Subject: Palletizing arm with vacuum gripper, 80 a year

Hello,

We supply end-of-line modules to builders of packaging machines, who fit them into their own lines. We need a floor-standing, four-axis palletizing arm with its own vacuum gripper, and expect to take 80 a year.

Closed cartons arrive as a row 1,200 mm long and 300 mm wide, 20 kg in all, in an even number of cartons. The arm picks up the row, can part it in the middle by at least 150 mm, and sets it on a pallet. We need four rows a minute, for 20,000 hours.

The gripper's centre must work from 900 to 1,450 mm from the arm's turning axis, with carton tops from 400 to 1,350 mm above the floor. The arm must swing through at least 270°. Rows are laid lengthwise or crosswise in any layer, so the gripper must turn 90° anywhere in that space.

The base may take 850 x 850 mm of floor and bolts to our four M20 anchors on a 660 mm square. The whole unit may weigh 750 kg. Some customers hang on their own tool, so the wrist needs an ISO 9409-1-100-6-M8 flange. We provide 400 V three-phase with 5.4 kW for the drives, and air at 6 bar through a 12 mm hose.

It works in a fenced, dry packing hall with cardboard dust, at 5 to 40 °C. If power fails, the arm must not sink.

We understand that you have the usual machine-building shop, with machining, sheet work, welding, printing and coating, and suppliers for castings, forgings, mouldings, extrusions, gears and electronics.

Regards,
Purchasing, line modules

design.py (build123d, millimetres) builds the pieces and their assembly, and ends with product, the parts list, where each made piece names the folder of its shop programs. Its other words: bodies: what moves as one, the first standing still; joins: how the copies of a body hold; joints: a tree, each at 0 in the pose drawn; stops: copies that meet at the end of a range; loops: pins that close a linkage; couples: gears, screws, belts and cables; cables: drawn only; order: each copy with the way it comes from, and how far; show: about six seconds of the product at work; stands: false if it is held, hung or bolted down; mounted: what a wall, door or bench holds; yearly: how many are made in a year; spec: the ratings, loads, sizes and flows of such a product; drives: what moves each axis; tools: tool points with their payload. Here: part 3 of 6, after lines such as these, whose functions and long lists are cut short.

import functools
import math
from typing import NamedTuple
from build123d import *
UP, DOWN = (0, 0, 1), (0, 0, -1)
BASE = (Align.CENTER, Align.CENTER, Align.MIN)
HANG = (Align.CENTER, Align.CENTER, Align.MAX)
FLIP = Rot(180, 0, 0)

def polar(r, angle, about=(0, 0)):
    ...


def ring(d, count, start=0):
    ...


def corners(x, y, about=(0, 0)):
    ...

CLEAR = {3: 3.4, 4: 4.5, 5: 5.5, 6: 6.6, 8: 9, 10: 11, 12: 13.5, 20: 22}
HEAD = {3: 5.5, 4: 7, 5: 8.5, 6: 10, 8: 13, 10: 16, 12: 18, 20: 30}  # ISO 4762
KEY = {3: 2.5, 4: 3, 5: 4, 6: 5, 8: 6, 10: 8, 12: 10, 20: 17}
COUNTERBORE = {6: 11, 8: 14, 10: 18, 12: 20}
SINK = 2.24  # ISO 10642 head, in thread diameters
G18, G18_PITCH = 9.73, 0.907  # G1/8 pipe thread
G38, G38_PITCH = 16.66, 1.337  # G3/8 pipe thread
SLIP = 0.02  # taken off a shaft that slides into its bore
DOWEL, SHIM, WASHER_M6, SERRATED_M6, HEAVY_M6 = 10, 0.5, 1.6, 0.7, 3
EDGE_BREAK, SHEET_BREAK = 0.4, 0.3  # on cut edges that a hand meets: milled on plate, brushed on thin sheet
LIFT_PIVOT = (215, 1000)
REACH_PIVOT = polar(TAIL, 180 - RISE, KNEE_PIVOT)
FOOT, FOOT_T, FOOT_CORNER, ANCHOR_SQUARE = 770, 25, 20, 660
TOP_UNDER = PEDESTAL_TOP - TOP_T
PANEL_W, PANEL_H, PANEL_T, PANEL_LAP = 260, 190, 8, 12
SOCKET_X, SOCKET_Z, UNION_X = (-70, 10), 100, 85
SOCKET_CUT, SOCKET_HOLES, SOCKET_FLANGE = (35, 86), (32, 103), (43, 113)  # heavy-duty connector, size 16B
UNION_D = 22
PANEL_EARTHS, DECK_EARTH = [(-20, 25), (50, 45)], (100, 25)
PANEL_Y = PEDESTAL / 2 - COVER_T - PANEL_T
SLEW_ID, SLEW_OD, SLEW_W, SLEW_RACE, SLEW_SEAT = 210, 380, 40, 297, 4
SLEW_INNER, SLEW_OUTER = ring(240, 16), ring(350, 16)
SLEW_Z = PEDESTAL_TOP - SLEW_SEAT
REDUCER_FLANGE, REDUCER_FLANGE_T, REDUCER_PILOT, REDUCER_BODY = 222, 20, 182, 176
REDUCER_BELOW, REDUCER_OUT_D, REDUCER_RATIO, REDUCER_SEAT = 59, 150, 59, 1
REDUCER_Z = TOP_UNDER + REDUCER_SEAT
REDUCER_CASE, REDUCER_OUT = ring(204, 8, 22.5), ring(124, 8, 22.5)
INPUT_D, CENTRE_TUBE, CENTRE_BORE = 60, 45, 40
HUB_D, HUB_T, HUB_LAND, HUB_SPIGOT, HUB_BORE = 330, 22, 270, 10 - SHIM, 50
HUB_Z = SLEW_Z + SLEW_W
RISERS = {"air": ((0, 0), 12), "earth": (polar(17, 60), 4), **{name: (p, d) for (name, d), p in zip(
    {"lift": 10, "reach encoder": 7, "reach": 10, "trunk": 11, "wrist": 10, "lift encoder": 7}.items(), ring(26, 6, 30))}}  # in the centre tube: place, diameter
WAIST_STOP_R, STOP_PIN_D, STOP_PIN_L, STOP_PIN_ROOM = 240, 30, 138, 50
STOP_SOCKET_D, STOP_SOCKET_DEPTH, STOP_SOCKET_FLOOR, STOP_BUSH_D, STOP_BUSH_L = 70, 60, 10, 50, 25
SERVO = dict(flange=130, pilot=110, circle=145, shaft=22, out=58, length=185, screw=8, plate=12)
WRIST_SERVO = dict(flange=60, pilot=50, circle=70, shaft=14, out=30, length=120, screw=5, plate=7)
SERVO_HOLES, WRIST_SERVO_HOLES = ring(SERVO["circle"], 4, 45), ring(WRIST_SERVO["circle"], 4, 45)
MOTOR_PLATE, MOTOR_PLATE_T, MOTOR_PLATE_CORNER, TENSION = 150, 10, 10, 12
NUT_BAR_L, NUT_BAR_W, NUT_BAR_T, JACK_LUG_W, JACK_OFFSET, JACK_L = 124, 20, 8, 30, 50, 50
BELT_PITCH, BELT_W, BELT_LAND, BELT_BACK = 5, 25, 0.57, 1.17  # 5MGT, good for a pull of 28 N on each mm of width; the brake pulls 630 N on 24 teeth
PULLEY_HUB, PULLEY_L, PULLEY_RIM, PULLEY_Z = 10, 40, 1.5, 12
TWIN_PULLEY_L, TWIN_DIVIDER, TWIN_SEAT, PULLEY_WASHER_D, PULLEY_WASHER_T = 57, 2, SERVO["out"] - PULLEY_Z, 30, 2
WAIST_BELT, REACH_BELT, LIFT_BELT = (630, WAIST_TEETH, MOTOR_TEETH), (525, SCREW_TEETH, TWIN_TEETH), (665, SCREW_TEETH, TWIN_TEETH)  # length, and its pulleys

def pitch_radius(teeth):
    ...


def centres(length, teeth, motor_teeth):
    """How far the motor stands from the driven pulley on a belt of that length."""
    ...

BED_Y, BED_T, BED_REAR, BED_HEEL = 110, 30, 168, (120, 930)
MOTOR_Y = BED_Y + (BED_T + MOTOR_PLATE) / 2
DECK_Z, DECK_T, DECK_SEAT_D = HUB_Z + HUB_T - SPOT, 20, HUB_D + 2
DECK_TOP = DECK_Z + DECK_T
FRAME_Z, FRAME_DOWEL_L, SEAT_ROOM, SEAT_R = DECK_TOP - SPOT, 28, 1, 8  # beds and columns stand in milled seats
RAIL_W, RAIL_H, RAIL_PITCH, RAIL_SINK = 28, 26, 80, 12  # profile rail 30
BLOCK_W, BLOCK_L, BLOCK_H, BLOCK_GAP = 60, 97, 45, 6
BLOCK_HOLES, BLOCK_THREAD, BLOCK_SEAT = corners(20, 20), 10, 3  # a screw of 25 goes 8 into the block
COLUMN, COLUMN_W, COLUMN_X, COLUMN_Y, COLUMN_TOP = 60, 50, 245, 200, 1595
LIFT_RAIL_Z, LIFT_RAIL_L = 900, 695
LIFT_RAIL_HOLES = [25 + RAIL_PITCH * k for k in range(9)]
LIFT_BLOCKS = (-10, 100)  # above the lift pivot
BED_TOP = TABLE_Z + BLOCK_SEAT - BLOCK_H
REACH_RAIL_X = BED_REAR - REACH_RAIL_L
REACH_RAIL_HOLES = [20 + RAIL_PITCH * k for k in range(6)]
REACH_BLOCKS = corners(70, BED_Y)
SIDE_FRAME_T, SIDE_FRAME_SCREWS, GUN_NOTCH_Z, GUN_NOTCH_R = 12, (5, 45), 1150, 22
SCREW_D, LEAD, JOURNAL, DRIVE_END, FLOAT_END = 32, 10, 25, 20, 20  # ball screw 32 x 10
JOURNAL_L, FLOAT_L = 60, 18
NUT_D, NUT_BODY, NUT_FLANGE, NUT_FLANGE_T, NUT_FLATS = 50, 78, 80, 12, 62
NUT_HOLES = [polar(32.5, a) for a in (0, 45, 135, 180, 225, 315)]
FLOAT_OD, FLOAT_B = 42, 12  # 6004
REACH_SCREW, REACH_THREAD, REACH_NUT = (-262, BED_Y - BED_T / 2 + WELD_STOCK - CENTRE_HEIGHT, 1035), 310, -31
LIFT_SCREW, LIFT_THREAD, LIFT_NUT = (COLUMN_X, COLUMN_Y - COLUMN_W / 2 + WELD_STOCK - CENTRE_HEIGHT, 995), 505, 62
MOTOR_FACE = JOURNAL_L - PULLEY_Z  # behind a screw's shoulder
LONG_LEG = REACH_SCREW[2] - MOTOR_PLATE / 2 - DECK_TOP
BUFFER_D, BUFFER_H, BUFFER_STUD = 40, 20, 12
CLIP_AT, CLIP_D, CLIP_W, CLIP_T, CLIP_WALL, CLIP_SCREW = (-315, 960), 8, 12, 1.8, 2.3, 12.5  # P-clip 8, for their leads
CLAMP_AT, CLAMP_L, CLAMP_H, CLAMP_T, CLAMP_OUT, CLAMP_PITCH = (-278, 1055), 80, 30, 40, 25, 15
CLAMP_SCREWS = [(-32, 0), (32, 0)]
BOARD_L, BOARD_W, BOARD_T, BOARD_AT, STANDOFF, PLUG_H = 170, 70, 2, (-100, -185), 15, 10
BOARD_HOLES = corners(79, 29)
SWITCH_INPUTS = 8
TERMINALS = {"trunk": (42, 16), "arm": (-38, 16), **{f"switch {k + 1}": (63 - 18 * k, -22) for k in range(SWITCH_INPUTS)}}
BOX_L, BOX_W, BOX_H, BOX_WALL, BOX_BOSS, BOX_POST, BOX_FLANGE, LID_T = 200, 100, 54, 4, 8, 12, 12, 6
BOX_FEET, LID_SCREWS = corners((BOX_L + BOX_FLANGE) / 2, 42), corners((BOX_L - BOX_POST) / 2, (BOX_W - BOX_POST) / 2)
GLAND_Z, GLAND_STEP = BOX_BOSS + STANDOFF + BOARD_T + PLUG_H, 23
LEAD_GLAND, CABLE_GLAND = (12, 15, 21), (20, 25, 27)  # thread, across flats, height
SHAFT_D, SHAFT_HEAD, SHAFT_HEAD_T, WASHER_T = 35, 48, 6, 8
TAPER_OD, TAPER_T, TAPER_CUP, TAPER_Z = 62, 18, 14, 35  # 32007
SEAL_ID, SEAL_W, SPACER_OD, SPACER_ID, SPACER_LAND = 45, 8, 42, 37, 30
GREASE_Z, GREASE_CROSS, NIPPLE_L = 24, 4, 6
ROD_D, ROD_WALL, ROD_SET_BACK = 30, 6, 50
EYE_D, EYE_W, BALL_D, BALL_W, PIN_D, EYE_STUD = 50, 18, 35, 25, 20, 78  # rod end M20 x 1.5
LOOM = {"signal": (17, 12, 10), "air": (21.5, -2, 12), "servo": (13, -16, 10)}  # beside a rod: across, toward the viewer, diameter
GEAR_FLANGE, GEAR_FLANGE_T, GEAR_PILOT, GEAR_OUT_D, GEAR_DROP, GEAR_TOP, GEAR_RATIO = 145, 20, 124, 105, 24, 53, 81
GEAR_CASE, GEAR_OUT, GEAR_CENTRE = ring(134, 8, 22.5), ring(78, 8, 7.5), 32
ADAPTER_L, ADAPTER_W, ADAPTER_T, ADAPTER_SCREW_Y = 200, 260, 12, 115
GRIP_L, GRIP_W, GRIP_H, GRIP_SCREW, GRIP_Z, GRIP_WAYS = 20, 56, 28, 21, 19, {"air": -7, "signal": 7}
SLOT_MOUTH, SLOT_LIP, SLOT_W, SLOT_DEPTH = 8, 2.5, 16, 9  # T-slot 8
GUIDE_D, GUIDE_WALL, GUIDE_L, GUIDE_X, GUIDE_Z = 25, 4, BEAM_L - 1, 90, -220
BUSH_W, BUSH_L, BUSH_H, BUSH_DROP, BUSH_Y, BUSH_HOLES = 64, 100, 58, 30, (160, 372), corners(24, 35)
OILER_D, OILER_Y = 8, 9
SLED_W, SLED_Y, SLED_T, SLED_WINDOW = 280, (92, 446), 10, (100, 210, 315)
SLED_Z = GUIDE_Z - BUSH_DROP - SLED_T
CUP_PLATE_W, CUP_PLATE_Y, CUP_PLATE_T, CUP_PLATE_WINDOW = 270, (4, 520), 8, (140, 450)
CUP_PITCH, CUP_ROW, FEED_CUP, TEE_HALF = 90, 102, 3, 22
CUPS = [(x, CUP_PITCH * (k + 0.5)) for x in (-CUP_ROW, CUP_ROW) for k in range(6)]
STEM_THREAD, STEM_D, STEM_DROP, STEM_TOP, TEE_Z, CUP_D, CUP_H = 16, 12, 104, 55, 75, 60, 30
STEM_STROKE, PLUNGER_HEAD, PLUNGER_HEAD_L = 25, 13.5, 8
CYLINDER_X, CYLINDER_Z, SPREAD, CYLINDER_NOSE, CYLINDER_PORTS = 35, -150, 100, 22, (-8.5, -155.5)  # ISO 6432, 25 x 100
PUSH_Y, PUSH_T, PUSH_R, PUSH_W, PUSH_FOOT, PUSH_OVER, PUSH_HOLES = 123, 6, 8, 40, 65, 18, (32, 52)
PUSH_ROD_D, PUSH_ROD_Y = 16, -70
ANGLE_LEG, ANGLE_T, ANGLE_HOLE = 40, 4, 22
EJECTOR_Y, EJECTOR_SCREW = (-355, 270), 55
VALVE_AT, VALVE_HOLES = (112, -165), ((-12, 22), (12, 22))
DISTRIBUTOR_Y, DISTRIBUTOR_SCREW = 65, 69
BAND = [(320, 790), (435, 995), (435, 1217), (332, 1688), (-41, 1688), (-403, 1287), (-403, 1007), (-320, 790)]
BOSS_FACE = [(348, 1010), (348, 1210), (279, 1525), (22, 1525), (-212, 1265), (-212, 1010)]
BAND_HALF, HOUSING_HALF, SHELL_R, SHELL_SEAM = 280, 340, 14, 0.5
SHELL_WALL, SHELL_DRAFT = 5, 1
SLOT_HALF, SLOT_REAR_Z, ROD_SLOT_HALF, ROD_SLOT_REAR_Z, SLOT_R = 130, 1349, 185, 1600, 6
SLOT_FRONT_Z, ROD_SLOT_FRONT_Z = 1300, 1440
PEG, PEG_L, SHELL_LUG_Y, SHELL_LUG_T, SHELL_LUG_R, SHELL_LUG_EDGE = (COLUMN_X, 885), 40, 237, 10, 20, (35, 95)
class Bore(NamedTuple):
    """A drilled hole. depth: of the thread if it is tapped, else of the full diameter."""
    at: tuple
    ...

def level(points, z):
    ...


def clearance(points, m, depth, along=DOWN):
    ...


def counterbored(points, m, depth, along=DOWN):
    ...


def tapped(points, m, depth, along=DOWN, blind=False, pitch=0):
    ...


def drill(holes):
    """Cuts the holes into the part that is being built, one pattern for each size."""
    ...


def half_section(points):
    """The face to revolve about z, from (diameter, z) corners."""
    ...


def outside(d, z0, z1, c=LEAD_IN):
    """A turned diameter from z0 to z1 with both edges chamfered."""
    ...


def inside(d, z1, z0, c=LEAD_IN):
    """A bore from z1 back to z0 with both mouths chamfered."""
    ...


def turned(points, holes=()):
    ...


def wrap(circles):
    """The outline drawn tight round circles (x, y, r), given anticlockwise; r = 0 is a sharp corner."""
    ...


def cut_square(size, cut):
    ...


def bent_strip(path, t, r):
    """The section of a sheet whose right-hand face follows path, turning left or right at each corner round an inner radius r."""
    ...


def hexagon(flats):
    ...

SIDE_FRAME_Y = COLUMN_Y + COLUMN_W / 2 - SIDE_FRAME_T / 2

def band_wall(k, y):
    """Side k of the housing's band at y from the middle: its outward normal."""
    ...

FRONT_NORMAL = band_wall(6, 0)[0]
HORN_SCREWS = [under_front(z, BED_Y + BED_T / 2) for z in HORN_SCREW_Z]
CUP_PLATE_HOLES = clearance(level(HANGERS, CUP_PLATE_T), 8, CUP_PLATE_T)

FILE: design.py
def make_cup_plate():
    with BuildPart() as plate:
        with BuildSketch():
            with Locations((0, sum(CUP_PLATE_Y) / 2)):
                RectangleRounded(CUP_PLATE_W, CUP_PLATE_Y[1] - CUP_PLATE_Y[0], 6)
                RectangleRounded(*CUP_PLATE_WINDOW, 20, mode=Mode.SUBTRACT)
            with Locations(*CUPS):
                Circle(STEM_THREAD / 2 + 0.25, mode=Mode.SUBTRACT)
        extrude(amount=CUP_PLATE_T)
        chamfer(plate.edges().filter_by(Plane.XY), EDGE_BREAK)
        drill(CUP_PLATE_HOLES)
    return plate.part


PUSH_EYE = CYLINDER_Z - SLED_Z - SLED_T
PUSH_PATH = [(0, PUSH_EYE + PUSH_OVER), (0, 0), (PUSH_FOOT, 0)]


def make_push_bracket():
    with BuildPart() as bracket:
        extrude(Plane.XZ * bent_strip(PUSH_PATH, PUSH_T, PUSH_R), PUSH_W / 2, both=True)
        drill(clearance([(x, 0, PUSH_T) for x in PUSH_HOLES], 6, PUSH_T) + clearance([(0, 0, PUSH_EYE)], 10, PUSH_T, (1, 0, 0)))
    return bracket.part


PUSH_ROD_L = PUSH_Y - PUSH_ROD_Y
PUSH_ROD_HOLES = tapped([(0, 0, 0)], 10, 20, UP, True, 1.25) + tapped([(0, 0, PUSH_ROD_L)], 10, 20, DOWN, True)


def make_push_rod():
    with BuildPart() as rod:
        Cylinder(PUSH_ROD_D / 2, PUSH_ROD_L, align=BASE)
        drill(PUSH_ROD_HOLES)
    return rod.part


# ================================================================ housing: y is up, z points out of the robot's side
def facets(hand):
    """The planes of a half shell, their normals pointing out. hand: 1 near, -1 far."""
    band = [Vector(hand * x, z, BAND_HALF) for x, z in BAND]
    boss = [Vector(hand * x, z, HOUSING_HALF) for x, z in BOSS_FACE]
    planes = [Plane(boss[0], z_dir=UP)]
    for k, corner in enumerate((0, 0, 1, 2, 3, 4, 5, 0)):
        a, b = band[k], band[(k + 1) % len(band)]
        planes.append(Plane(a, z_dir=(b - a).cross(boss[corner] - a) * hand))
        if k < len(band) - 1:
            normal = band_wall(k, 0)[0]
            planes.append(Plane(a, z_dir=(hand * normal.X, normal.Y, math.tan(math.radians(SHELL_DRAFT)))))
    return planes


@functools.cache
def shell_body(hand, depth):
    """The faceted body with rounded edges, that deep under the outer skin; it runs on past the seam and the open bottom."""
    with BuildPart() as body:
        with Locations((0, BAND[0][1] - 80, -20)):
            Box(1000, 1000, 400, align=(Align.CENTER, Align.MIN, Align.MIN))
        for plane in [*facets(hand), Plane((0, BAND[0][1] - 55, 0), z_dir=(0, -20, 1))]:
            split(bisect_by=plane.offset(-SHELL_R), keep=Keep.BOTTOM)
        offset(amount=SHELL_R - depth, kind=Kind.ARC)
    return body.part


def shell_holes(hand):
    lean = math.tan(math.radians(SHELL_DRAFT))
    top = [((hand * x, band_wall(3, SIDE_FRAME_Y)[1], SIDE_FRAME_Y), Vector(0, 1, 0)) for x in SIDE_FRAME_SCREWS]
    out = Vector(hand * FRONT_NORMAL.X, FRONT_NORMAL.Y, 0)
    front = [(tuple(Vector(hand * x, z, BED_Y) + out * (SHELL_WALL + BED_T / 2 * lean)), out) for x, z in HORN_SCREWS]
    return [Bore(tuple(Vector(p) + way), tuple(-way), 8, SHELL_WALL + 2) for p, way in top + front]


def shell_slots(hand):
    """Each step of the slot: its half-width, and the heights at which it ends behind and in front."""
    return [(SLOT_HALF, SLOT_REAR_Z, SLOT_FRONT_Z)] + [(ROD_SLOT_HALF, ROD_SLOT_REAR_Z, ROD_SLOT_FRONT_Z)] * (hand > 0)


def shell(hand):
    with BuildPart() as half:
        add(shell_body(hand, 0))
        add(shell_body(hand, SHELL_WALL), mode=Mode.SUBTRACT)
        with Locations((0, BAND[0][1], SHELL_SEAM)):
            Box(1000, 1000, 400, align=(Align.CENTER, Align.MIN, Align.MIN), mode=Mode.INTERSECT)
        for width, rear, front in shell_slots(hand):
            for way, z in ((hand, rear), (-hand, front)):
                with BuildSketch(Plane.YZ), Locations((z, 0)):
                    RectangleRounded(500, 2 * width, SLOT_R, align=(Align.MIN, Align.CENTER))
                extrude(amount=way * 500, mode=Mode.SUBTRACT)
        drill(shell_holes(hand))
    return half.part


def make_near_shell():
    return shell(1)


def make_far_shell():
    return shell(-1)


REAR_NORMAL, REAR_DISTANCE = band_wall(0, SHELL_LUG_Y)
SHELL_LUG_L = REAR_DISTANCE - SHELL_WALL - REAR_NORMAL.dot(Vector(*PEG))


def make_shell_lug():
    """Holds a shell's rear corner on a peg in the column."""
    with BuildPart() as lug:
        extrude(wrap([*[(SHELL_LUG_L, y, 0) for y in SHELL_LUG_EDGE], (0, 0, SHELL_LUG_R)]), SHELL_LUG_T)
        Hole(DOWEL / 2 + 0.25)
    return lug.part


# ================================================================ bought: fasteners
@functools.cache
def make_cap_screw(m, length, low_head=()):
    height, key = low_head or (m, KEY[m])
    with BuildPart() as screw:
        revolve(half_section([(0, -length), (m - 1, -length), (m, 0.5 - length), (m, 0), (HEAD[m], 0), (HEAD[m], height - 0.1 * m), (HEAD[m] - 0.2 * m, height), (0, height)]), Axis.Z)
        extrude(Pos(0, 0, height) * hexagon(key), -0.55 * height, mode=Mode.SUBTRACT)
    return screw.part


@functools.cache
def make_sunk_screw(m, length):
    with BuildPart() as screw:
        revolve(half_section([(0, -length), (0.8 * m, -length), (m, 0.1 * m - length), (m, (1 - SINK) * m / 2), (SINK * m, 0), (0, 0)]), Axis.Z)
        extrude(hexagon({6: 4, 8: 5, 10: 6}[m]), -0.44 * m, mode=Mode.SUBTRACT)
    return screw.part


@functools.cache
def make_button_screw(m, length):
    head, height, key = {5: (9.5, 2.75, 3), 6: (10.5, 3.3, 4)}[m]
    flat, rim = 0.38 * m, 0.08 * m
    with BuildPart() as screw:
        with BuildSketch(Plane.XZ):
            with BuildLine():
                Polyline((flat, height), (0, height), (0, -length), (m / 2 - 0.6, -length), (m / 2, 0.6 - length), (m / 2, 0), (head / 2, 0), (head / 2, rim))
                ThreePointArc((head / 2, rim), (0.39 * head, 0.64 * height), (flat, height))
            make_face()
        revolve(axis=Axis.Z)
        extrude(Pos(0, 0, height) * hexagon(key - 0.1), -0.6 * height, mode=Mode.SUBTRACT)
    return screw.part


@functools.cache
def make_nut(m, flats, height):
    c = min(0.08 * flats, height / 4)
    with BuildPart() as nut:
        extrude(hexagon(flats), height)
        revolve(half_section([(m, 0), (flats, 0), (1.2 * flats, c), (1.2 * flats, height - c), (flats, height), (m, height)]), Axis.Z, mode=Mode.INTERSECT)
    return nut.part


@functools.cache
def make_washer(bore, od, t):
    return turned([(bore, 0), (od, 0), (od, t), (bore, t)])


def make_set_screw():
    with BuildPart() as screw:
        revolve(half_section([(0, -6), (3.5, -6), (5, -5.25), (5, 0), (0, 0)]), Axis.Z)
        extrude(hexagon(2.5), -2.5, mode=Mode.SUBTRACT)
    return screw.part


def make_dowel(d, length):
    return turned([(0, 0), *outside(d, 0, length, d / 10), (0, length)])


def make_shaft_nut(m, od, height):
    with BuildPart() as nut:
        revolve(half_section(outside(od, 0, height, 1) + [(m, height), (m, 0)]), Axis.Z)
        with PolarLocations(od / 2, 4):
            Box(4, 5, height, align=BASE, mode=Mode.SUBTRACT)
    return nut.part


def make_circlip():
    with BuildPart() as clip:
        revolve(half_section([(19, 0), (25, 0), (25, 1.2), (19, 1.2)]), Axis.Z)
        with Locations((11, 0, 0)):
            Box(8, 3, 3, mode=Mode.SUBTRACT)
    return clip.part


def make_grease_nipple(m, flats):
    with BuildPart() as nipple:
        extrude(hexagon(flats), 3)
        Cylinder(m / 2, NIPPLE_L, align=HANG)
        revolve(half_section([(0, -NIPPLE_L), (2, -NIPPLE_L), (2, 1), (8, 3), (0, 3)]), Axis.Z, mode=Mode.SUBTRACT)
    return nipple.part


EYE_BOLTS = {12: (21, 6, 26, 30, 20.5), 16: (24.5, 7, 33, 35, 27)}  # DIN 580: ring, its bar, its height, collar, stud


def make_eye_bolt(m):
    r, bar, height, collar, stud = EYE_BOLTS[m]
    with BuildPart() as eye:
        with Locations(Pos(0, 0, height) * Rot(90, 0, 0)):
            Torus(r, bar)
        Cone(collar / 2, collar / 3, height / 3, align=BASE)
        Cylinder(m / 2, stud, align=HANG)
    return eye.part


def make_standoff():
    with BuildPart() as standoff:
        extrude(hexagon(7), STANDOFF)
        Cylinder(2, 6, align=HANG)
        with Locations((0, 0, STANDOFF)):
            Hole(2, 9)
    return standoff.part


def make_slot_nut():
    with BuildPart() as nut:
        Box(SLOT_W - 0.5, 20, 5.5, align=HANG)
        Hole(3)
    return nut.part


def make_angle_bracket():
    with BuildPart() as angle:
        with BuildSketch(Plane.YZ):
            Polygon((0, 0), (-ANGLE_LEG, 0), (-ANGLE_LEG, -ANGLE_T), (-ANGLE_T, -ANGLE_LEG), (0, -ANGLE_LEG), align=None)
        extrude(amount=14, both=True)
        with Locations((0, -ANGLE_T, -ANGLE_T)):
            Box(22, ANGLE_LEG, ANGLE_LEG, align=(Align.CENTER, Align.MAX, Align.MAX), mode=Mode.SUBTRACT)
        drill(clearance([(0, -ANGLE_HOLE, 0)], 6, ANGLE_T) + clearance([(0, 0, -ANGLE_HOLE)], 6, ANGLE_T, (0, -1, 0)))
    return angle.part


def make_cable_grommet():
    with BuildPart() as grommet:
        revolve(half_section([(0, -DECK_T), (HUB_BORE - 2, -DECK_T), (HUB_BORE + 0.4, 2 - DECK_T), (HUB_BORE + 0.4, 0), (HUB_BORE + 8, 0), (HUB_BORE + 8, 3), (0, 3)]), Axis.Z)
        for place, d in RISERS.values():
            with Locations(place):
                Hole(d / 2)
    return grommet.part


CLAMP_WAYS = {name: (k - 1) * CLAMP_PITCH for k, name in enumerate(("servo", "air", "signal"))}


def make_loom_clamp():
    with BuildPart() as clamp:
        Box(CLAMP_L, CLAMP_H, CLAMP_T, align=BASE)
        drill([Bore((x, CLAMP_H / 2, CLAMP_OUT), (0, -1, 0), LOOM[name][2], CLAMP_H) for name, x in CLAMP_WAYS.items()] + clearance(level(CLAMP_SCREWS, CLAMP_T), 6, CLAMP_T))
    return clamp.part


GRIP_SCREWS = [(0, way * GRIP_SCREW) for way in (-1, 1)]


def make_cable_grip():
    with BuildPart() as grip:
        Box(GRIP_L, GRIP_W, GRIP_H, align=BASE)
        drill([Bore((GRIP_L / 2, y, GRIP_Z), (-1, 0, 0), LOOM[name][2], GRIP_L) for name, y in GRIP_WAYS.items()]
              + [Bore(p, DOWN, CLEAR[6], GRIP_H, head=(COUNTERBORE[6], GRIP_H - ADAPTER_T)) for p in level(GRIP_SCREWS, GRIP_H)])
    return grip.part


CLIP_R = CLIP_D / 2 + CLIP_WALL


def make_lead_clip():
    with BuildPart() as clip:
        with BuildSketch(Plane.XZ):
            Rectangle(CLIP_SCREW + CLIP_W / 2, CLIP_T, align=Align.MIN)
            with Locations((0, CLIP_R)):
                Circle(CLIP_R)
                Circle(CLIP_D / 2, mode=Mode.SUBTRACT)
        extrude(amount=CLIP_W / 2, both=True)
        drill(clearance([(CLIP_SCREW, 0, CLIP_T)], 5, CLIP_T))
    return clip.part


LEAD_ENTRIES = tapped([(GLAND_STEP * ((SWITCH_INPUTS - 1) / 2 - k), -BOX_W / 2, GLAND_Z) for k in range(SWITCH_INPUTS)], LEAD_GLAND[0], BOX_WALL, (0, 1, 0), pitch=1.5)
CABLE_ENTRIES = [hole for name, way in (("trunk", 1), ("arm", -1)) for hole in tapped([(way * BOX_L / 2, TERMINALS[name][1], GLAND_Z)], CABLE_GLAND[0], BOX_WALL, (-way, 0, 0), pitch=1.5)]
BOX_THREADS = LEAD_ENTRIES + CABLE_ENTRIES + tapped(level(BOARD_HOLES, BOX_BOSS), 4, 7.2) + tapped(level(LID_SCREWS, BOX_H), 4, 12)


def box_room():
    """The inside of the junction box, between its walls and corner posts."""
    with BuildSketch() as room:
        Rectangle(BOX_L - 2 * BOX_WALL, BOX_W - 2 * BOX_POST)
        Rectangle(BOX_L - 2 * BOX_POST, BOX_W - 2 * BOX_WALL)
        fillet(room.vertices(), 1)
    return room.sketch


def make_junction_box():
    with BuildPart() as box:
        for length, height in ((BOX_L + 2 * BOX_FLANGE, BOX_WALL), (BOX_L, BOX_H)):
            with BuildSketch():
                RectangleRounded(length, BOX_W, 5)
            extrude(amount=height)
        extrude(Pos(0, 0, BOX_WALL) * box_room(), BOX_H, mode=Mode.SUBTRACT)
        with Locations(*BOARD_HOLES):
            Cylinder(5, BOX_BOSS, align=BASE)
        drill(BOX_THREADS + clearance(level(BOX_FEET, BOX_WALL), 4, BOX_WALL))
    return box.part


def make_box_lid():
    with BuildPart() as lid:
        with BuildSketch():
            RectangleRounded(BOX_L, BOX_W, 5)
        extrude(amount=LID_T)
        chamfer(lid.edges().group_by(Axis.Z)[-1], 1)
        extrude(box_room(), LID_T / 2, mode=Mode.SUBTRACT)
        drill(clearance(level(LID_SCREWS, LID_T), 4, LID_T))
    return lid.part


def make_gland(m, flats, height, cable_d):
    """Closed on its cable."""
    way = m - 5
    with BuildPart() as gland:
        for z, t in ((0, 5), (7, height // 3)):  # body, and dome nut
            extrude(Pos(0, 0, z) * hexagon(flats), t)
        revolve(half_section([(0, -7), (m, -7), (m, 7), (flats - 1, 7), (flats - 1, height - 4), (way + 2, height), (0, height)]), Axis.Z)
        Hole(cable_d / 2)
        Cylinder(way / 2, 14, mode=Mode.SUBTRACT)
    return gland.part


EARTH_WIRE = Pos(26.5, 0, 2.8) * Rot(0, 90, 0)  # the mouth of a ring terminal


def make_ring_terminal():
    with BuildPart() as terminal:
        extrude(wrap([(0, 0, 6), (14, 0, 2)]), 1)
        Hole(CLEAR[6] / 2 - 0.1)
        with Locations(EARTH_WIRE):
            Cylinder(6.7 / 2, 13.5, align=HANG)
            Hole(2, 7)
    return terminal.part


def make_cable_tie():
    held = [(0, 0, ROD_D / 2)] + [(a, b, d / 2 + 0.4) for a, b, d in (LOOM["servo"], LOOM["air"], LOOM["signal"])]
    with BuildPart() as tie:
        extrude(wrap([(x, y, r + 1.4) for x, y, r in held]), 7.6)
        with Locations((0, ROD_D / 2 + 3.5, 0)):
            Box(8, 6, 7.6, align=BASE)
        extrude(wrap(held), 7.6, mode=Mode.SUBTRACT)
    return tie.part

# ================================================================ bought: bearings and guides
RUN = 0.05  # between the fixed and the moving part of a unit


@functools.cache
def make_inner_ring(bore, race, width):
    return turned([(bore, 0), (race, 0), (race, width), (bore, width)])


@functools.cache
def make_outer_ring(race, od, width):
    return turned(outside(od, 0, width, 0.3) + [(race + 0.5, width), (race + 0.5, 0)])


def make_taper_cup():
    return turned(outside(TAPER_OD, 0, TAPER_CUP) + [(58, TAPER_CUP), (52, 0)])


def make_taper_cone():
    return turned([(SHAFT_D, 0), (52 - 2 * RUN, 0), (58 - 2 * RUN, TAPER_CUP), (56, TAPER_CUP + 2), (49, TAPER_CUP + 2), (49, TAPER_T), (SHAFT_D, TAPER_T)])


def make_shaft_seal():
    return turned([(TAPER_OD, 0), (TAPER_OD, SEAL_W), (SEAL_ID + 2, SEAL_W), (SEAL_ID, 2), (SEAL_ID, 1), (SEAL_ID + 4, 1), (SEAL_ID + 6, 6), (TAPER_OD - 4, 6), (TAPER_OD - 4, 0)])


def slew_race(d):
    return [(d, 0), (d, 9), (d - 20, SLEW_W / 2), (d, SLEW_W - 9), (d, SLEW_W)]


def make_slew_outer():
    return turned(outside(SLEW_OD, 0, SLEW_W, 1) + slew_race(SLEW_RACE + 2 * RUN)[::-1], counterbored(level(SLEW_OUTER, SLEW_W), 12, SLEW_W))


SLEW_THREADS = tapped(level(SLEW_INNER, SLEW_W), 12, SLEW_W)


def make_slew_inner():
    return turned(slew_race(SLEW_RACE) + inside(SLEW_ID, SLEW_W, 0, 1), SLEW_THREADS)


def rail_section(gap=0):
    side = [(RAIL_W / 2, 0), (RAIL_W / 2, 7), (10.5, 11), (10.5, 16), (RAIL_W / 2, 19.5), (RAIL_W / 2, 23), (11, RAIL_H)]
    side = [(y + gap, z + gap * (z > 20) - gap * (z == 19.5)) for y, z in side]
    with BuildSketch(Plane.YZ) as section:
        Polygon(*side, *[(-y, z) for y, z in side[::-1]], align=None)
    return section.sketch


def make_rail(length, holes):
    with BuildPart() as rail:
        extrude(rail_section(), length, dir=(1, 0, 0))
        drill([Bore((x, 0, RAIL_H), DOWN, CLEAR[8], RAIL_H, head=(COUNTERBORE[8], RAIL_SINK)) for x in holes])
    return rail.part


def make_rail_cap():
    """Closes a rail's counterbore flush, for the wipers."""
    d = COUNTERBORE[8] + 0.08
    return turned([(0, -3.5), (d - 1, -3.5), (d, -3), (d, 0), (0, 0)])


BLOCK_THREADS = tapped(level(BLOCK_HOLES, BLOCK_H), 8, BLOCK_THREAD)


@functools.cache
def make_rail_block():
    with BuildPart() as block:
        with Locations((0, 0, BLOCK_GAP)):
            Box(70, BLOCK_W, BLOCK_H - BLOCK_GAP, align=BASE)
            Box(BLOCK_L, BLOCK_W - 2, BLOCK_H - BLOCK_GAP - 2, align=BASE)  # end caps with wipers
        extrude(rail_section(RUN), BLOCK_L, both=True, mode=Mode.SUBTRACT)
        drill(BLOCK_THREADS)
    return block.part


def key_size(d):
    return 6 if d > 17 else 5


def key_on(d, z0, length):
    """A parallel key in the shaft that is being built."""
    with Locations((d / 2 - 0.5, 0, z0)):
        Box(key_size(d), key_size(d), length, align=BASE)


def centre_thread(z, along):
    """In the end of a shaft, DIN 332 D."""
    return tapped([(0, 0, z)], 8, 19, along)


def make_ball_screw(length):
    end, clip = -JOURNAL_L - TWIN_SEAT, length + FLOAT_B
    with BuildPart() as screw:
        revolve(half_section([(0, end), (DRIVE_END - 2, end), (DRIVE_END, end + 1), (DRIVE_END, -JOURNAL_L), (JOURNAL, -JOURNAL_L), (JOURNAL, 0), (SCREW_D, 0),
                              (SCREW_D, length - 3), (FLOAT_END + 6, length), (FLOAT_END, length), (FLOAT_END, clip), (19, clip), (19, clip + 1.3), (FLOAT_END, clip + 1.3),
                              (FLOAT_END, length + FLOAT_L - 1), (FLOAT_END - 2, length + FLOAT_L), (0, length + FLOAT_L)]), Axis.Z)
        key_on(DRIVE_END - 1, end + 4, 32)
        drill(centre_thread(end, UP))
    return screw.part


def make_ball_nut():
    with BuildPart() as nut:
        Cylinder(NUT_FLANGE / 2, NUT_FLANGE_T, align=BASE)
        Box(NUT_FLANGE, NUT_FLATS, NUT_FLANGE_T, align=BASE, mode=Mode.INTERSECT)
        Cylinder((NUT_D - SLIP) / 2, NUT_BODY, align=HANG)
        Hole(SCREW_D / 2 + RUN)
        drill(clearance(level(NUT_HOLES, NUT_FLANGE_T), 8, NUT_FLANGE_T))
    return nut.part


def make_rod_end():
    with BuildPart() as eye:
        Cylinder(EYE_D / 2, EYE_W)
        fillet(eye.edges().filter_by(GeomType.CIRCLE), 3)
        with Locations(Pos(EYE_D / 2 - 7, 0) * Rot(0, 90, 0)):
            Cone(7, PIN_D / 2, 10, align=BASE)
            with Locations((0, 0, 10)):
                Cylinder(PIN_D / 2, EYE_STUD - EYE_D / 2 - 3, align=BASE)
        Sphere(BALL_D / 2 + RUN, mode=Mode.SUBTRACT)
    return eye.part


def make_rod_ball():
    with BuildPart() as ball:
        Sphere(BALL_D / 2)
        Box(BALL_D, BALL_D, BALL_W, mode=Mode.INTERSECT)
        Hole(PIN_D / 2)
    return ball.part


BUSH_THREADS = tapped(level(BUSH_HOLES, 0), 6, 12, UP)
BUSH_OILERS = [Bore((-BUSH_W / 2, way * OILER_Y, BUSH_DROP), (1, 0, 0), OILER_D, BUSH_W / 2) for way in (-1, 1)]  # a pair of oil holes in one side


def make_bush_block():
    with BuildPart() as block:
        Box(BUSH_W, BUSH_L, BUSH_H, align=BASE)
        chamfer(block.edges().filter_by(Axis.Y).group_by(Axis.Z)[-1], 3)
        with Locations(Pos(0, 0, BUSH_DROP) * Rot(90, 0, 0)):
            Hole(20)
        drill(BUSH_THREADS + BUSH_OILERS)
    return block.part


def make_ball_bush():
    half = BUSH_L / 2
    return turned([(44, -half - 5), (44, -half), (40, -half), (40, half), (44, half), (44, half + 5), (GUIDE_D + RUN, half + 5), (GUIDE_D + RUN, -half - 5)])


# ================================================================ bought: motors, reducers and belts
def servo_plugs(s):
    """The mouths of a large servo's power and encoder plugs."""
    return [(-20, s["flange"] / 2 + 25, -80), (20, s["flange"] / 2 + 25, 17 - s["length"])]


def make_servo_stator(s):
    size, cap = s["flange"], round(0.2 * s["length"])
    with BuildPart() as stator:
        with BuildSketch():
            RectangleRounded(size, size, size / 16)
        extrude(amount=-s["plate"])
        extrude(cut_square(size, round(0.31 * size)), cap - s["length"])
        Cylinder(round(0.35 * size), s["length"], align=HANG)  # brake and encoder
        Cylinder(s["pilot"] / 2, 3, align=BASE)
        if s is SERVO:
            with Locations(*[Plane(p, z_dir=(0, -1, 0)) for p in servo_plugs(s)]):
                Cylinder(12, 60, align=BASE)
        else:
            with Locations((0, 0, -s["length"])):
                Cylinder(9, 10, align=HANG)
        revolve(half_section([(0, 3), (s["shaft"] + 2 * RUN, 3), (s["shaft"] + 2 * RUN, -20), (size / 2 + 1, -20), (size / 2 + 1, cap + 8 - s["length"]),
                              (0, cap + 8 - s["length"])]), Axis.Z, mode=Mode.SUBTRACT)
        drill(clearance(level(ring(s["circle"], 4, 45), 0), s["screw"], s["plate"]))
    return stator.part


def make_servo_rotor(s):
    rear = round(0.2 * s["length"]) + 8 - s["length"] + RUN
    with BuildPart() as rotor:
        revolve(half_section([(0, rear), (s["flange"] / 2, rear), (s["flange"] / 2, -20 - RUN), (s["shaft"], -20 - RUN), (s["shaft"], s["out"] - 1), (s["shaft"] - 2, s["out"]), (0, s["out"])]), Axis.Z)
        key_on(s["shaft"], s["out"] // 3, s["out"] // 2)
        if s is SERVO:
            drill(centre_thread(s["out"], DOWN))
    return rotor.part


def keyway_in(d, z0, length):
    with Locations((0, 0, z0)):
        Box((d + key_size(d)) / 2 - 0.2, key_size(d) + SLIP, length, align=(Align.MIN, Align.CENTER, Align.MIN), mode=Mode.SUBTRACT)


def pulley_hub(bore):
    return bore + (12 if bore == SERVO["shaft"] else 20)


def make_pulley(teeth, bore, length=PULLEY_L):
    """Only a motor's pulley has flanges. A twin has one between its belts, and a recess for the washer that keeps it on."""
    r, twin = pitch_radius(teeth) - BELT_LAND, length == TWIN_PULLEY_L
    flanges = [(PULLEY_HUB, PULLEY_RIM), (length - PULLEY_RIM, PULLEY_RIM)] + twin * [((length + PULLEY_HUB - TWIN_DIVIDER) / 2, TWIN_DIVIDER)]
    with BuildPart() as pulley:
        with BuildSketch(Plane.XY.offset(PULLEY_HUB)):
            Circle(r)
            with PolarLocations(r, teeth):
                SlotOverall(2 * 2.16, 3.2, mode=Mode.SUBTRACT)
        extrude(amount=length - PULLEY_HUB)
        for z, t in flanges if bore == SERVO["shaft"] else []:
            with Locations((0, 0, z)):
                Cylinder(round(r) + 3, t, align=BASE)
        Cylinder(pulley_hub(bore) / 2, PULLEY_HUB, align=BASE)
        Hole(bore / 2)
        if twin:
            with Locations((0, 0, length)):
                Hole(PULLEY_WASHER_D / 2 + 0.5, length - TWIN_SEAT)
        keyway_in(bore, 0, length)
        drill(tapped([(0, pulley_hub(bore) / 2, PULLEY_HUB / 2)], 5, pulley_hub(bore) / 2, (0, -1, 0)))
    return pulley.part


def make_belt(length, teeth, motor_teeth, width=BELT_W):
    """The driven pulley stands at the origin, the motor's on +x. Teeth are drawn on the free runs."""
    span, big, small = centres(length, teeth, motor_teeth), pitch_radius(teeth), pitch_radius(motor_teeth)
    normal = math.degrees(math.acos((big - small) / span))
    run = math.sqrt(span**2 - (big - small) ** 2)
    with BuildPart() as belt:
        with BuildSketch(Plane.XY.offset(-width / 2)):
            add(wrap([(0, 0, big + BELT_BACK), (span, 0, small + BELT_BACK)]))
            add(wrap([(0, 0, big - BELT_LAND), (span, 0, small - BELT_LAND)]), mode=Mode.SUBTRACT)
            with Locations(*[polar(s, way * (normal - 90), polar(big - BELT_LAND - 0.2, way * normal)) for way in (1, -1) for s in range(20, round(run) - 12, BELT_PITCH)]):
                Circle(1.5)
        extrude(amount=width)
    return belt.part


REDUCER_TOP = HUB_Z - HUB_SPIGOT - SHIM - REDUCER_Z
INPUT_END = PULLEY_Z - LONG_LEG - MOTOR_PLATE_T - REDUCER_SEAT
TUBE_END = INPUT_END - 15
REDUCER_THREADS = tapped(level(REDUCER_OUT, REDUCER_TOP), 10, 20)


def make_reducer_case():
    room, floor = REDUCER_OUT_D + 2 * RUN, 10 - REDUCER_BELOW
    return turned([(INPUT_D + 2 * RUN, -REDUCER_BELOW), (REDUCER_BODY - 10, -REDUCER_BELOW), (REDUCER_BODY, 5 - REDUCER_BELOW), (REDUCER_BODY, -REDUCER_FLANGE_T),
                   *outside(REDUCER_FLANGE, -REDUCER_FLANGE_T, 0, 1), (REDUCER_PILOT - SLIP, 0), (REDUCER_PILOT - SLIP, 15), (REDUCER_BODY, 18), (REDUCER_BODY, REDUCER_TOP - 4),
                   (room, REDUCER_TOP - 4), (room, 10), (room + 12, 10), (room + 12, floor), (INPUT_D + 2 * RUN, floor)], clearance(level(REDUCER_CASE, 0), 10, REDUCER_FLANGE_T))


def make_reducer_output():
    floor = 10 - REDUCER_BELOW + RUN
    return turned([(CENTRE_TUBE, TUBE_END), (CENTRE_TUBE, 20), (INPUT_D + 12, 20), (INPUT_D + 12, floor), (REDUCER_OUT_D + 11, floor), (REDUCER_OUT_D + 11, 10 - RUN),
                   (REDUCER_OUT_D, 10 - RUN), (REDUCER_OUT_D, REDUCER_TOP), (HUB_BORE - SLIP, REDUCER_TOP), (HUB_BORE - SLIP, REDUCER_TOP + 10), (CENTRE_BORE + 4, REDUCER_TOP + 10),
                   (CENTRE_BORE, REDUCER_TOP + 6), (CENTRE_BORE, TUBE_END)], REDUCER_THREADS)


def make_reducer_input():
    floor = 10 - REDUCER_BELOW + RUN
    with BuildPart() as shaft:
        revolve(half_section([(CENTRE_TUBE + 3, INPUT_END), (INPUT_D, INPUT_END), (INPUT_D, floor), (INPUT_D + 12 - 2 * RUN, floor), (INPUT_D + 12 - 2 * RUN, 20 - RUN), (CENTRE_TUBE + 3, 20 - RUN)]), Axis.Z)
        key_on(INPUT_D, INPUT_END + 4, 32)
    return shaft.part


GEAR_MOTOR_THREADS = tapped(level(WRIST_SERVO_HOLES, GEAR_TOP), 5, 11)
GEAR_THREADS = tapped(level(GEAR_OUT, -GEAR_DROP), 6, 14, UP)


def make_gearhead_case():
    room = GEAR_OUT_D + 2 * RUN
    return turned([(room, -18), (GEAR_PILOT - 2, -18), (GEAR_PILOT - SLIP, -17), (GEAR_PILOT - SLIP, 0), *outside(GEAR_FLANGE, 0, GEAR_FLANGE_T, 1), (120, GEAR_FLANGE_T), (120, 40),
                   (90, 44), (90, GEAR_TOP), (WRIST_SERVO["pilot"], GEAR_TOP), (WRIST_SERVO["pilot"], GEAR_TOP - 4), (26 + 2 * RUN, GEAR_TOP - 4), (26 + 2 * RUN, 34),
                   (room + 8, 34), (room + 8, 0), (room, 0)], clearance(level(GEAR_CASE, GEAR_FLANGE_T), 5, GEAR_FLANGE_T) + GEAR_MOTOR_THREADS)


def make_gearhead_output():
    return turned([(0, 6 - GEAR_DROP), (GEAR_CENTRE, 6 - GEAR_DROP), (GEAR_CENTRE, -GEAR_DROP), (GEAR_OUT_D, -GEAR_DROP), (GEAR_OUT_D, RUN), (GEAR_OUT_D + 7, RUN),
                   (GEAR_OUT_D + 7, 34 - RUN), (32 + 2 * RUN, 34 - RUN), (32 + 2 * RUN, 10), (0, 10)], GEAR_THREADS)


def make_gearhead_input():
    floor = GEAR_TOP - WRIST_SERVO["out"] - 1
    with BuildPart() as pinion:
        revolve(half_section([(0, 10 + RUN), (32, 10 + RUN), (32, 34 - RUN), (26, 34 - RUN), (26, GEAR_TOP - 5), (WRIST_SERVO["shaft"], GEAR_TOP - 5), (WRIST_SERVO["shaft"], floor), (0, floor)]), Axis.Z)
        keyway_in(WRIST_SERVO["shaft"], floor, WRIST_SERVO["out"])
    return pinion.part


# ================================================================ bought: buffers, switches, connectors and air
def make_buffer():
    return turned([(0, -BUFFER_STUD), (8, -BUFFER_STUD), (8, 0), (BUFFER_D, 0), (BUFFER_D, BUFFER_H - 3), (BUFFER_D - 4, BUFFER_H), (0, BUFFER_H)])


def make_sensor(d, length):
    return turned([(0, -length), (d - 3, -length), (d - 3, 5 - length), (d, 5 - length), (d, -1), (d - 2, 0), (0, 0)])


def make_socket():
    with BuildPart() as socket:
        with BuildSketch():
            RectangleRounded(*SOCKET_FLANGE, 4)
        extrude(amount=4)
        with BuildSketch():
            RectangleRounded(SOCKET_FLANGE[0] - 2, SOCKET_CUT[1] + 6, 5)
        extrude(amount=29)
        with Locations((0, 0, 29)):
            Box(SOCKET_CUT[0] - 1, SOCKET_CUT[1] - 2, 10, align=HANG, mode=Mode.SUBTRACT)
        Box(SOCKET_CUT[0] - 1, SOCKET_CUT[1] - 2, 18, align=HANG)
        drill(clearance(level(corners(SOCKET_HOLES[0] / 2, SOCKET_HOLES[1] / 2), 4), 4, 4))
    return socket.part


def make_air_union():
    with BuildPart() as union:
        extrude(hexagon(26), 8)
        Cylinder(10, 16, align=BASE)
        Cylinder(UNION_D / 2, 24, align=HANG)
        Hole(6.1)
    return union.part


CYLINDER_REAR, BARREL_D = -164, 26.5


def make_cylinder_barrel():
    with BuildPart() as barrel:
        revolve(half_section([(0, CYLINDER_REAR - 22), (CYLINDER_NOSE, CYLINDER_REAR - 22), (CYLINDER_NOSE, CYLINDER_REAR), (30, CYLINDER_REAR), (30, CYLINDER_REAR + 17), (BARREL_D, CYLINDER_REAR + 17),
                              (BARREL_D, -17), (30, -17), (30, 0), (CYLINDER_NOSE, 0), (CYLINDER_NOSE, 22), (10 + 2 * RUN, 22), (10 + 2 * RUN, -20), (25, -20), (25, -40 - SPREAD), (0, -40 - SPREAD)]), Axis.Z)
        drill(CYLINDER_THREADS)
    return barrel.part


CYLINDER_THREADS = tapped([(0, 15, z) for z in CYLINDER_PORTS], G18, 7, (0, -1, 0), pitch=G18_PITCH)


def make_cylinder_rod():
    return turned([(0, -40 - SPREAD), (25 - 2 * RUN, -40 - SPREAD), (25 - 2 * RUN, -20 - SPREAD), (10, -20 - SPREAD), (10, 50), (0, 50)])


REED_W, REED_H, REED_L, BAND_T = 8, 7, 22, 0.4


def make_cylinder_switch():
    with BuildPart() as switch:
        with Locations((-BARREL_D / 2, 0, 0)):
            Box(REED_H, REED_W, REED_L, align=(Align.MAX, Align.CENTER, Align.CENTER))
        fillet(switch.edges().filter_by(Axis.Z).group_by(Axis.X)[0], 1)
    return switch.part


def make_switch_band():
    held = [(0, 0, BARREL_D / 2), *[(1 - BARREL_D / 2 - REED_H, way * (REED_W / 2 - 1), 1) for way in (1, -1)]]
    with BuildPart() as band:
        extrude(wrap([(x, y, r + BAND_T) for x, y, r in held]), 3, both=True)
        extrude(wrap(held), 3, both=True, mode=Mode.SUBTRACT)
    return band.part


DISTRIBUTOR_H = 28
DISTRIBUTOR_PORTS = [(14 * (-1) ** k, 14 * k - 49, DISTRIBUTOR_H + 8) for k in range(8)]
DISTRIBUTOR_INLET = Pos(15, 68, 18) * Rot(-90, 0, 0)


def make_distributor():
    with BuildPart() as box:
        Box(54, 120, DISTRIBUTOR_H, align=BASE)
        Box(18, 2 * DISTRIBUTOR_SCREW + 18, ADAPTER_T, align=BASE)
        with Locations(*DISTRIBUTOR_PORTS, DISTRIBUTOR_INLET):
            Cylinder(7, 8, align=HANG)
        drill(clearance([(0, way * DISTRIBUTOR_SCREW, ADAPTER_T) for way in (-1, 1)], 6, ADAPTER_T))
    return box.part


def make_push_in():
    with BuildPart() as fitting:
        extrude(hexagon(12), 8)
        Cylinder(5.5, 14, align=BASE)
        Cylinder(G18 / 2, 5, align=HANG)
        Hole(3.1)
    return fitting.part


VALVE_PORTS = [(x, z) for z in (8, -8, -24) for x in (9, -9)]  # four to the cylinders, then supply in and on


def make_valve():
    with BuildPart() as valve:
        Box(36, 64, 24, align=BASE)
        with Locations((0, 32, 0)):  # two coils under one plug
            Box(32, 40, 44, align=(Align.CENTER, Align.MIN, Align.MIN))
        with Locations(*level(VALVE_PORTS, 24)):
            Cylinder(5, 10, align=BASE)
        drill(clearance(level(VALVE_HOLES, 24), 4, 24))
    return valve.part


EJECTOR_H, EJECTOR_PORTS, EJECTOR_PORT = 46, (-30, -10, 10), (-30, 28)  # two for vacuum, and the supply led through
EJECTOR_INLET, HOSE_MOUTH = (0, -10, 76), Pos(30, 0, 54) * Rot(0, 90, 0)
EJECTOR_THREADS = tapped([EJECTOR_INLET], G38, 12, pitch=G38_PITCH)


def make_ejector():
    with BuildPart() as ejector:
        Box(40, 90, EJECTOR_H, align=BASE)
        chamfer(ejector.edges().group_by(Axis.Z)[-1], 2)
        Box(24, 2 * EJECTOR_SCREW + 18, ADAPTER_T, align=BASE)
        with Locations(EJECTOR_INLET):
            Cylinder(15, EJECTOR_INLET[2], align=HANG)
        with Locations(*[Plane((EJECTOR_PORT[0], y, EJECTOR_PORT[1]), z_dir=(1, 0, 0)) for y in EJECTOR_PORTS]):
            Cylinder(8, 12, align=BASE)
        with Locations(Pos(-20, 32, EJECTOR_PORT[1]) * Rot(0, -90, 0)):  # silencer
            Cylinder(10, 35, align=BASE)
        drill(EJECTOR_THREADS + clearance([(0, way * EJECTOR_SCREW, ADAPTER_T) for way in (-1, 1)], 6, ADAPTER_T))
    return ejector.part


def make_hose_coupling():
    with BuildPart() as elbow:
        revolve(half_section([(9, -9), (G38, -9), (G38, 0), (40, 0), (40, 20), (24, 60), (18, 66), (0, 66), (0, 58), (9, 58)]), Axis.Z)
        with Locations(HOSE_MOUTH):
            Cylinder(10, 24, align=HANG)
            Hole(6.1, 30)
    return elbow.part


def make_port_plug():
    with BuildPart() as plug:
        revolve(half_section([(0, -9), (G38, -9), (G38, 0), (31, 0), (31, -20), (44, -20), (40, 3), (0, 3)]), Axis.Z)
        extrude(Pos(0, 0, 3) * hexagon(8), -7, mode=Mode.SUBTRACT)
    return plug.part


def make_cup_stem():
    """The fixed body, which carries the tee: the plunger slides inside it, and the tubes stay still."""
    foot, chamber, guide = -CUP_PLATE_T - 7, PLUNGER_HEAD_L + STEM_STROKE, STEM_D + RUN
    with BuildPart() as stem:
        revolve(half_section([(guide, foot), (STEM_THREAD, foot), (STEM_THREAD, 26), (15, 26), (15, STEM_TOP), (G18, STEM_TOP), (G18, STEM_TOP - 9), (5, STEM_TOP - 9),
                              (5, chamber), (PLUNGER_HEAD + RUN, chamber), (PLUNGER_HEAD + RUN, 0), (guide, 0)]), Axis.Z)
        with BuildSketch(Plane.XY.offset(-CUP_PLATE_T)):
            add(hexagon(21))
            Circle(guide / 2, mode=Mode.SUBTRACT)
        extrude(amount=-7)
    return stem.part


def make_cup_plunger():
    return turned([(5, -STEM_DROP - 8), (15, -STEM_DROP - 8), (16, -STEM_DROP - 5), (13, -STEM_DROP - 4), (13, -STEM_DROP), (42, -STEM_DROP), (42, 5 - STEM_DROP), (STEM_D + 6, 11 - STEM_DROP),
                   (STEM_D, 14 - STEM_DROP), (STEM_D, 0), (PLUNGER_HEAD, 0), (PLUNGER_HEAD, PLUNGER_HEAD_L), (5, PLUNGER_HEAD_L)])


def make_cup():
    return turned([(13, 0), (40, 0), (CUP_D - 4, -5), (CUP_D, -9), (CUP_D - 4, -13), (46, -16), (CUP_D - 4, -22), (CUP_D, -CUP_H + 1), (CUP_D - 1, -CUP_H), (CUP_D - 9, -23), (40, -16), (CUP_D - 7, -9),
                   (38, -6), (24, -8), (15, -8), (16, -5), (13, -4)])


def make_stem_tee(branch=False):
    rise = TEE_Z - STEM_TOP
    run, mouth = Pos(0, 0, rise) * Rot(90, 0, 0), Pos(TEE_HALF, 0, rise) * Rot(0, -90, 0)
    with BuildPart() as tee:
        with Locations(run):
            Cylinder(10, 2 * TEE_HALF)
        if branch:
            with Locations(mouth):
                Cylinder(8, TEE_HALF, align=BASE)
        Cylinder(7.5, rise, align=BASE)
        extrude(hexagon(17), 6)
        Cylinder(G18 / 2, 7, align=HANG)
        with Locations(run):
            Hole(5.1)
        if branch:
            with Locations(mouth):
                Cylinder(5.1, 14, align=BASE, mode=Mode.SUBTRACT)
                Cylinder(3.5, TEE_HALF, align=BASE, mode=Mode.SUBTRACT)
        with Locations((0, 0, rise)):
            Cylinder(2.5, rise + 7, align=HANG, mode=Mode.SUBTRACT)
    return tee.part


def make_tube_plug():
    return turned([(0, -12), (10.2, -12), (10.2, 0), (13, 0), (13, 6), (0, 6)])


# ================================================================ places
def frame(origin, x, z):
    return Plane(origin, x_dir=x, z_dir=z).location


def side(point, y=0, turn=0):
    """A frame in the arm's plane at (x, z), its z toward the viewer."""
    return Pos(point[0], y, point[1]) * Rot(90, 0, 0) * Rot(0, 0, turn)


def spots(place, points, z=0, way=Location()):
    return [place * Pos(p[0], p[1], z) * way for p in points]


def facing(angle, point, z):
    """A frame on an upright face that looks out at that angle, its y up."""
    return frame((*point, z), (*polar(1, angle + 90), 0), (*polar(1, angle), 0))


X, Y = (1, 0, 0), (0, 1, 0)
AHEAD, NEAR = (-1, 0, 0), (0, -1, 0)
WORLD, ORIGIN = Location(), (0, 0)
HALF_TURNS = (WORLD, Rot(0, 0, 180))

PANEL = facing(90, (0, PANEL_Y), FOOT_T)
SOCKETS = spots(PANEL, [(x, SOCKET_Z) for x in SOCKET_X], PANEL_T)
UNION = PANEL * Pos(UNION_X, SOCKET_Z, PANEL_T)
SLEW, REDUCER, HUB, DECK = (Pos(0, 0, z) for z in (SLEW_Z, REDUCER_Z, HUB_Z, DECK_Z))
STOP_SOCKET = Pos(WAIST_STOP_R, 0, TOP_UNDER - STOP_SOCKET_DEPTH)
BOX = Pos(*BOARD_AT, DECK_TOP)
BOARD = BOX * Pos(0, 0, BOX_BOSS + STANDOFF)
*LEAD_GLANDS, TRUNK_GLAND, ARM_GLAND = (BOX * frame(h.at, UP, -Vector(h.along)) for h in LEAD_ENTRIES + CABLE_ENTRIES)
EARTH_STUDS = [PANEL * Pos(*p) * FLIP * turn for p, turn in zip(PANEL_EARTHS, HALF_TURNS[::-1])] + [Pos(*DECK_EARTH, DECK_TOP) * HALF_TURNS[1]]
EARTH_RINGS = [stud * Pos(0, 0, SERRATED_M6) for stud in EARTH_STUDS]

# A screw's frame: origin on its shoulder, z along the thread, y toward the face that carries its blocks.
SCREWS = [frame(REACH_SCREW, DOWN, X), frame(LIFT_SCREW, X, UP)]
THREADS = [REACH_THREAD, LIFT_THREAD]
FLOATS = [s * Pos(0, 0, length) for s, length in zip(SCREWS, THREADS)]
NUTS = [frame((REACH_PIVOT[0] + REACH_NUT, *REACH_SCREW[1:]), DOWN, X), frame((*LIFT_SCREW[:2], LIFT_PIVOT[1] + LIFT_NUT), X, UP)]

# A belt's frame: origin on the driven shaft in the plane of the motor's face, z along the motor's shaft, x toward the motor.
SPANS = [centres(*belt) for belt in (WAIST_BELT, REACH_BELT, LIFT_BELT)]
LIFT_BELT_WAY = polar(1, 180 - math.degrees(math.asin((MOTOR_Y - LIFT_SCREW[1]) / SPANS[2])))
BELTS = [frame((0, 0, TOP_UNDER - LONG_LEG - MOTOR_PLATE_T), AHEAD, UP),
         frame((REACH_SCREW[0] - MOTOR_FACE, *REACH_SCREW[1:]), Y, AHEAD),
         frame((*LIFT_SCREW[:2], LIFT_SCREW[2] - MOTOR_FACE), (*LIFT_BELT_WAY, 0), DOWN)]
MOTOR_AT = [tuple((b * Pos(span, 0, 0)).position) for b, span in zip(BELTS, SPANS)]
MOTORS = [frame(MOTOR_AT[0], AHEAD, UP), frame(MOTOR_AT[1], Y, AHEAD), frame(MOTOR_AT[2], NEAR, DOWN)]
MOTOR_PLATES = [MOTORS[0], frame((MOTOR_AT[1][0], MOTOR_Y, MOTOR_AT[1][2]), Y, AHEAD), frame(MOTOR_AT[2], AHEAD, DOWN)]
MOTOR_SLIDES = [*MOTORS[:2], MOTOR_PLATES[2]]  # x runs out along the slots
JACK_LUGS = [plate * frame((-MOTOR_PLATE / 2, -JACK_OFFSET, 0), NEAR, AHEAD) for plate in MOTOR_PLATES[::2]]
JACKS = [m * frame((-SERVO["flange"] / 2 - JACK_L, way * JACK_OFFSET, -SERVO["plate"] / 2), NEAR, AHEAD) for m, way in zip(MOTOR_SLIDES, (-1, 1, -1))]
MOTOR_PULLEYS = [m * Pos(0, 0, PULLEY_Z) for m in MOTORS]
WAIST_PULLEY = REDUCER * Pos(0, 0, INPUT_END)
SCREW_PULLEYS = [s * Pos(0, 0, -JOURNAL_L) * FLIP for s in SCREWS]
PULLEY_WASHERS = [p * Pos(0, 0, TWIN_SEAT) for p in (MOTOR_PULLEYS[2], SCREW_PULLEYS[1], MOTOR_PULLEYS[1], SCREW_PULLEYS[0])]
SET_SCREWS = [p * frame((0, bore / 2 + 6, PULLEY_HUB / 2), X, Y) for p, bore in
              zip(MOTOR_PULLEYS + [WAIST_PULLEY] + SCREW_PULLEYS, [SERVO["shaft"]] * 3 + [INPUT_D] + [DRIVE_END] * 2)]
LONG_LEGS = [side((MOTOR_AT[0][0], TOP_UNDER - LONG_LEG), y) for y in (MOTOR_PLATE_T - MOTOR_PLATE / 2, MOTOR_PLATE / 2)]
SHORT_LEGS = [MOTOR_PLATES[1] * frame((-MOTOR_PLATE_CORNER, MOTOR_PLATE / 2, MOTOR_PLATE_T), X, Y), MOTOR_PLATES[2] * frame((MOTOR_PLATE / 2, -MOTOR_PLATE_CORNER, 0), Y, X)]

REACH_RAILS = [Pos(REACH_RAIL_X, way * BED_Y, BED_TOP) for way in (-1, 1)]
LIFT_RAILS = [frame((COLUMN_X + COLUMN / 2, way * COLUMN_Y, LIFT_RAIL_Z), UP, X) for way in (-1, 1)]
RAIL_HOLES = [r * Pos(x, 0, RAIL_H) for rails, holes in ((REACH_RAILS, REACH_RAIL_HOLES), (LIFT_RAILS, LIFT_RAIL_HOLES)) for r in rails for x in holes]
REACH_RUNNERS = [r * Pos(REACH_PIVOT[0] + x - REACH_RAIL_X, 0) for r in REACH_RAILS for x in sorted({p[0] for p in REACH_BLOCKS})]
LIFT_RUNNERS = [r * Pos(LIFT_PIVOT[1] + z - LIFT_RAIL_Z, 0) for r in LIFT_RAILS for z in LIFT_BLOCKS]
COLUMNS = [Pos(COLUMN_X, way * COLUMN_Y, FRAME_Z) for way in (-1, 1)]
BEDS = [side(ORIGIN, way * BED_Y + BED_T / 2) for way in (-1, 1)]
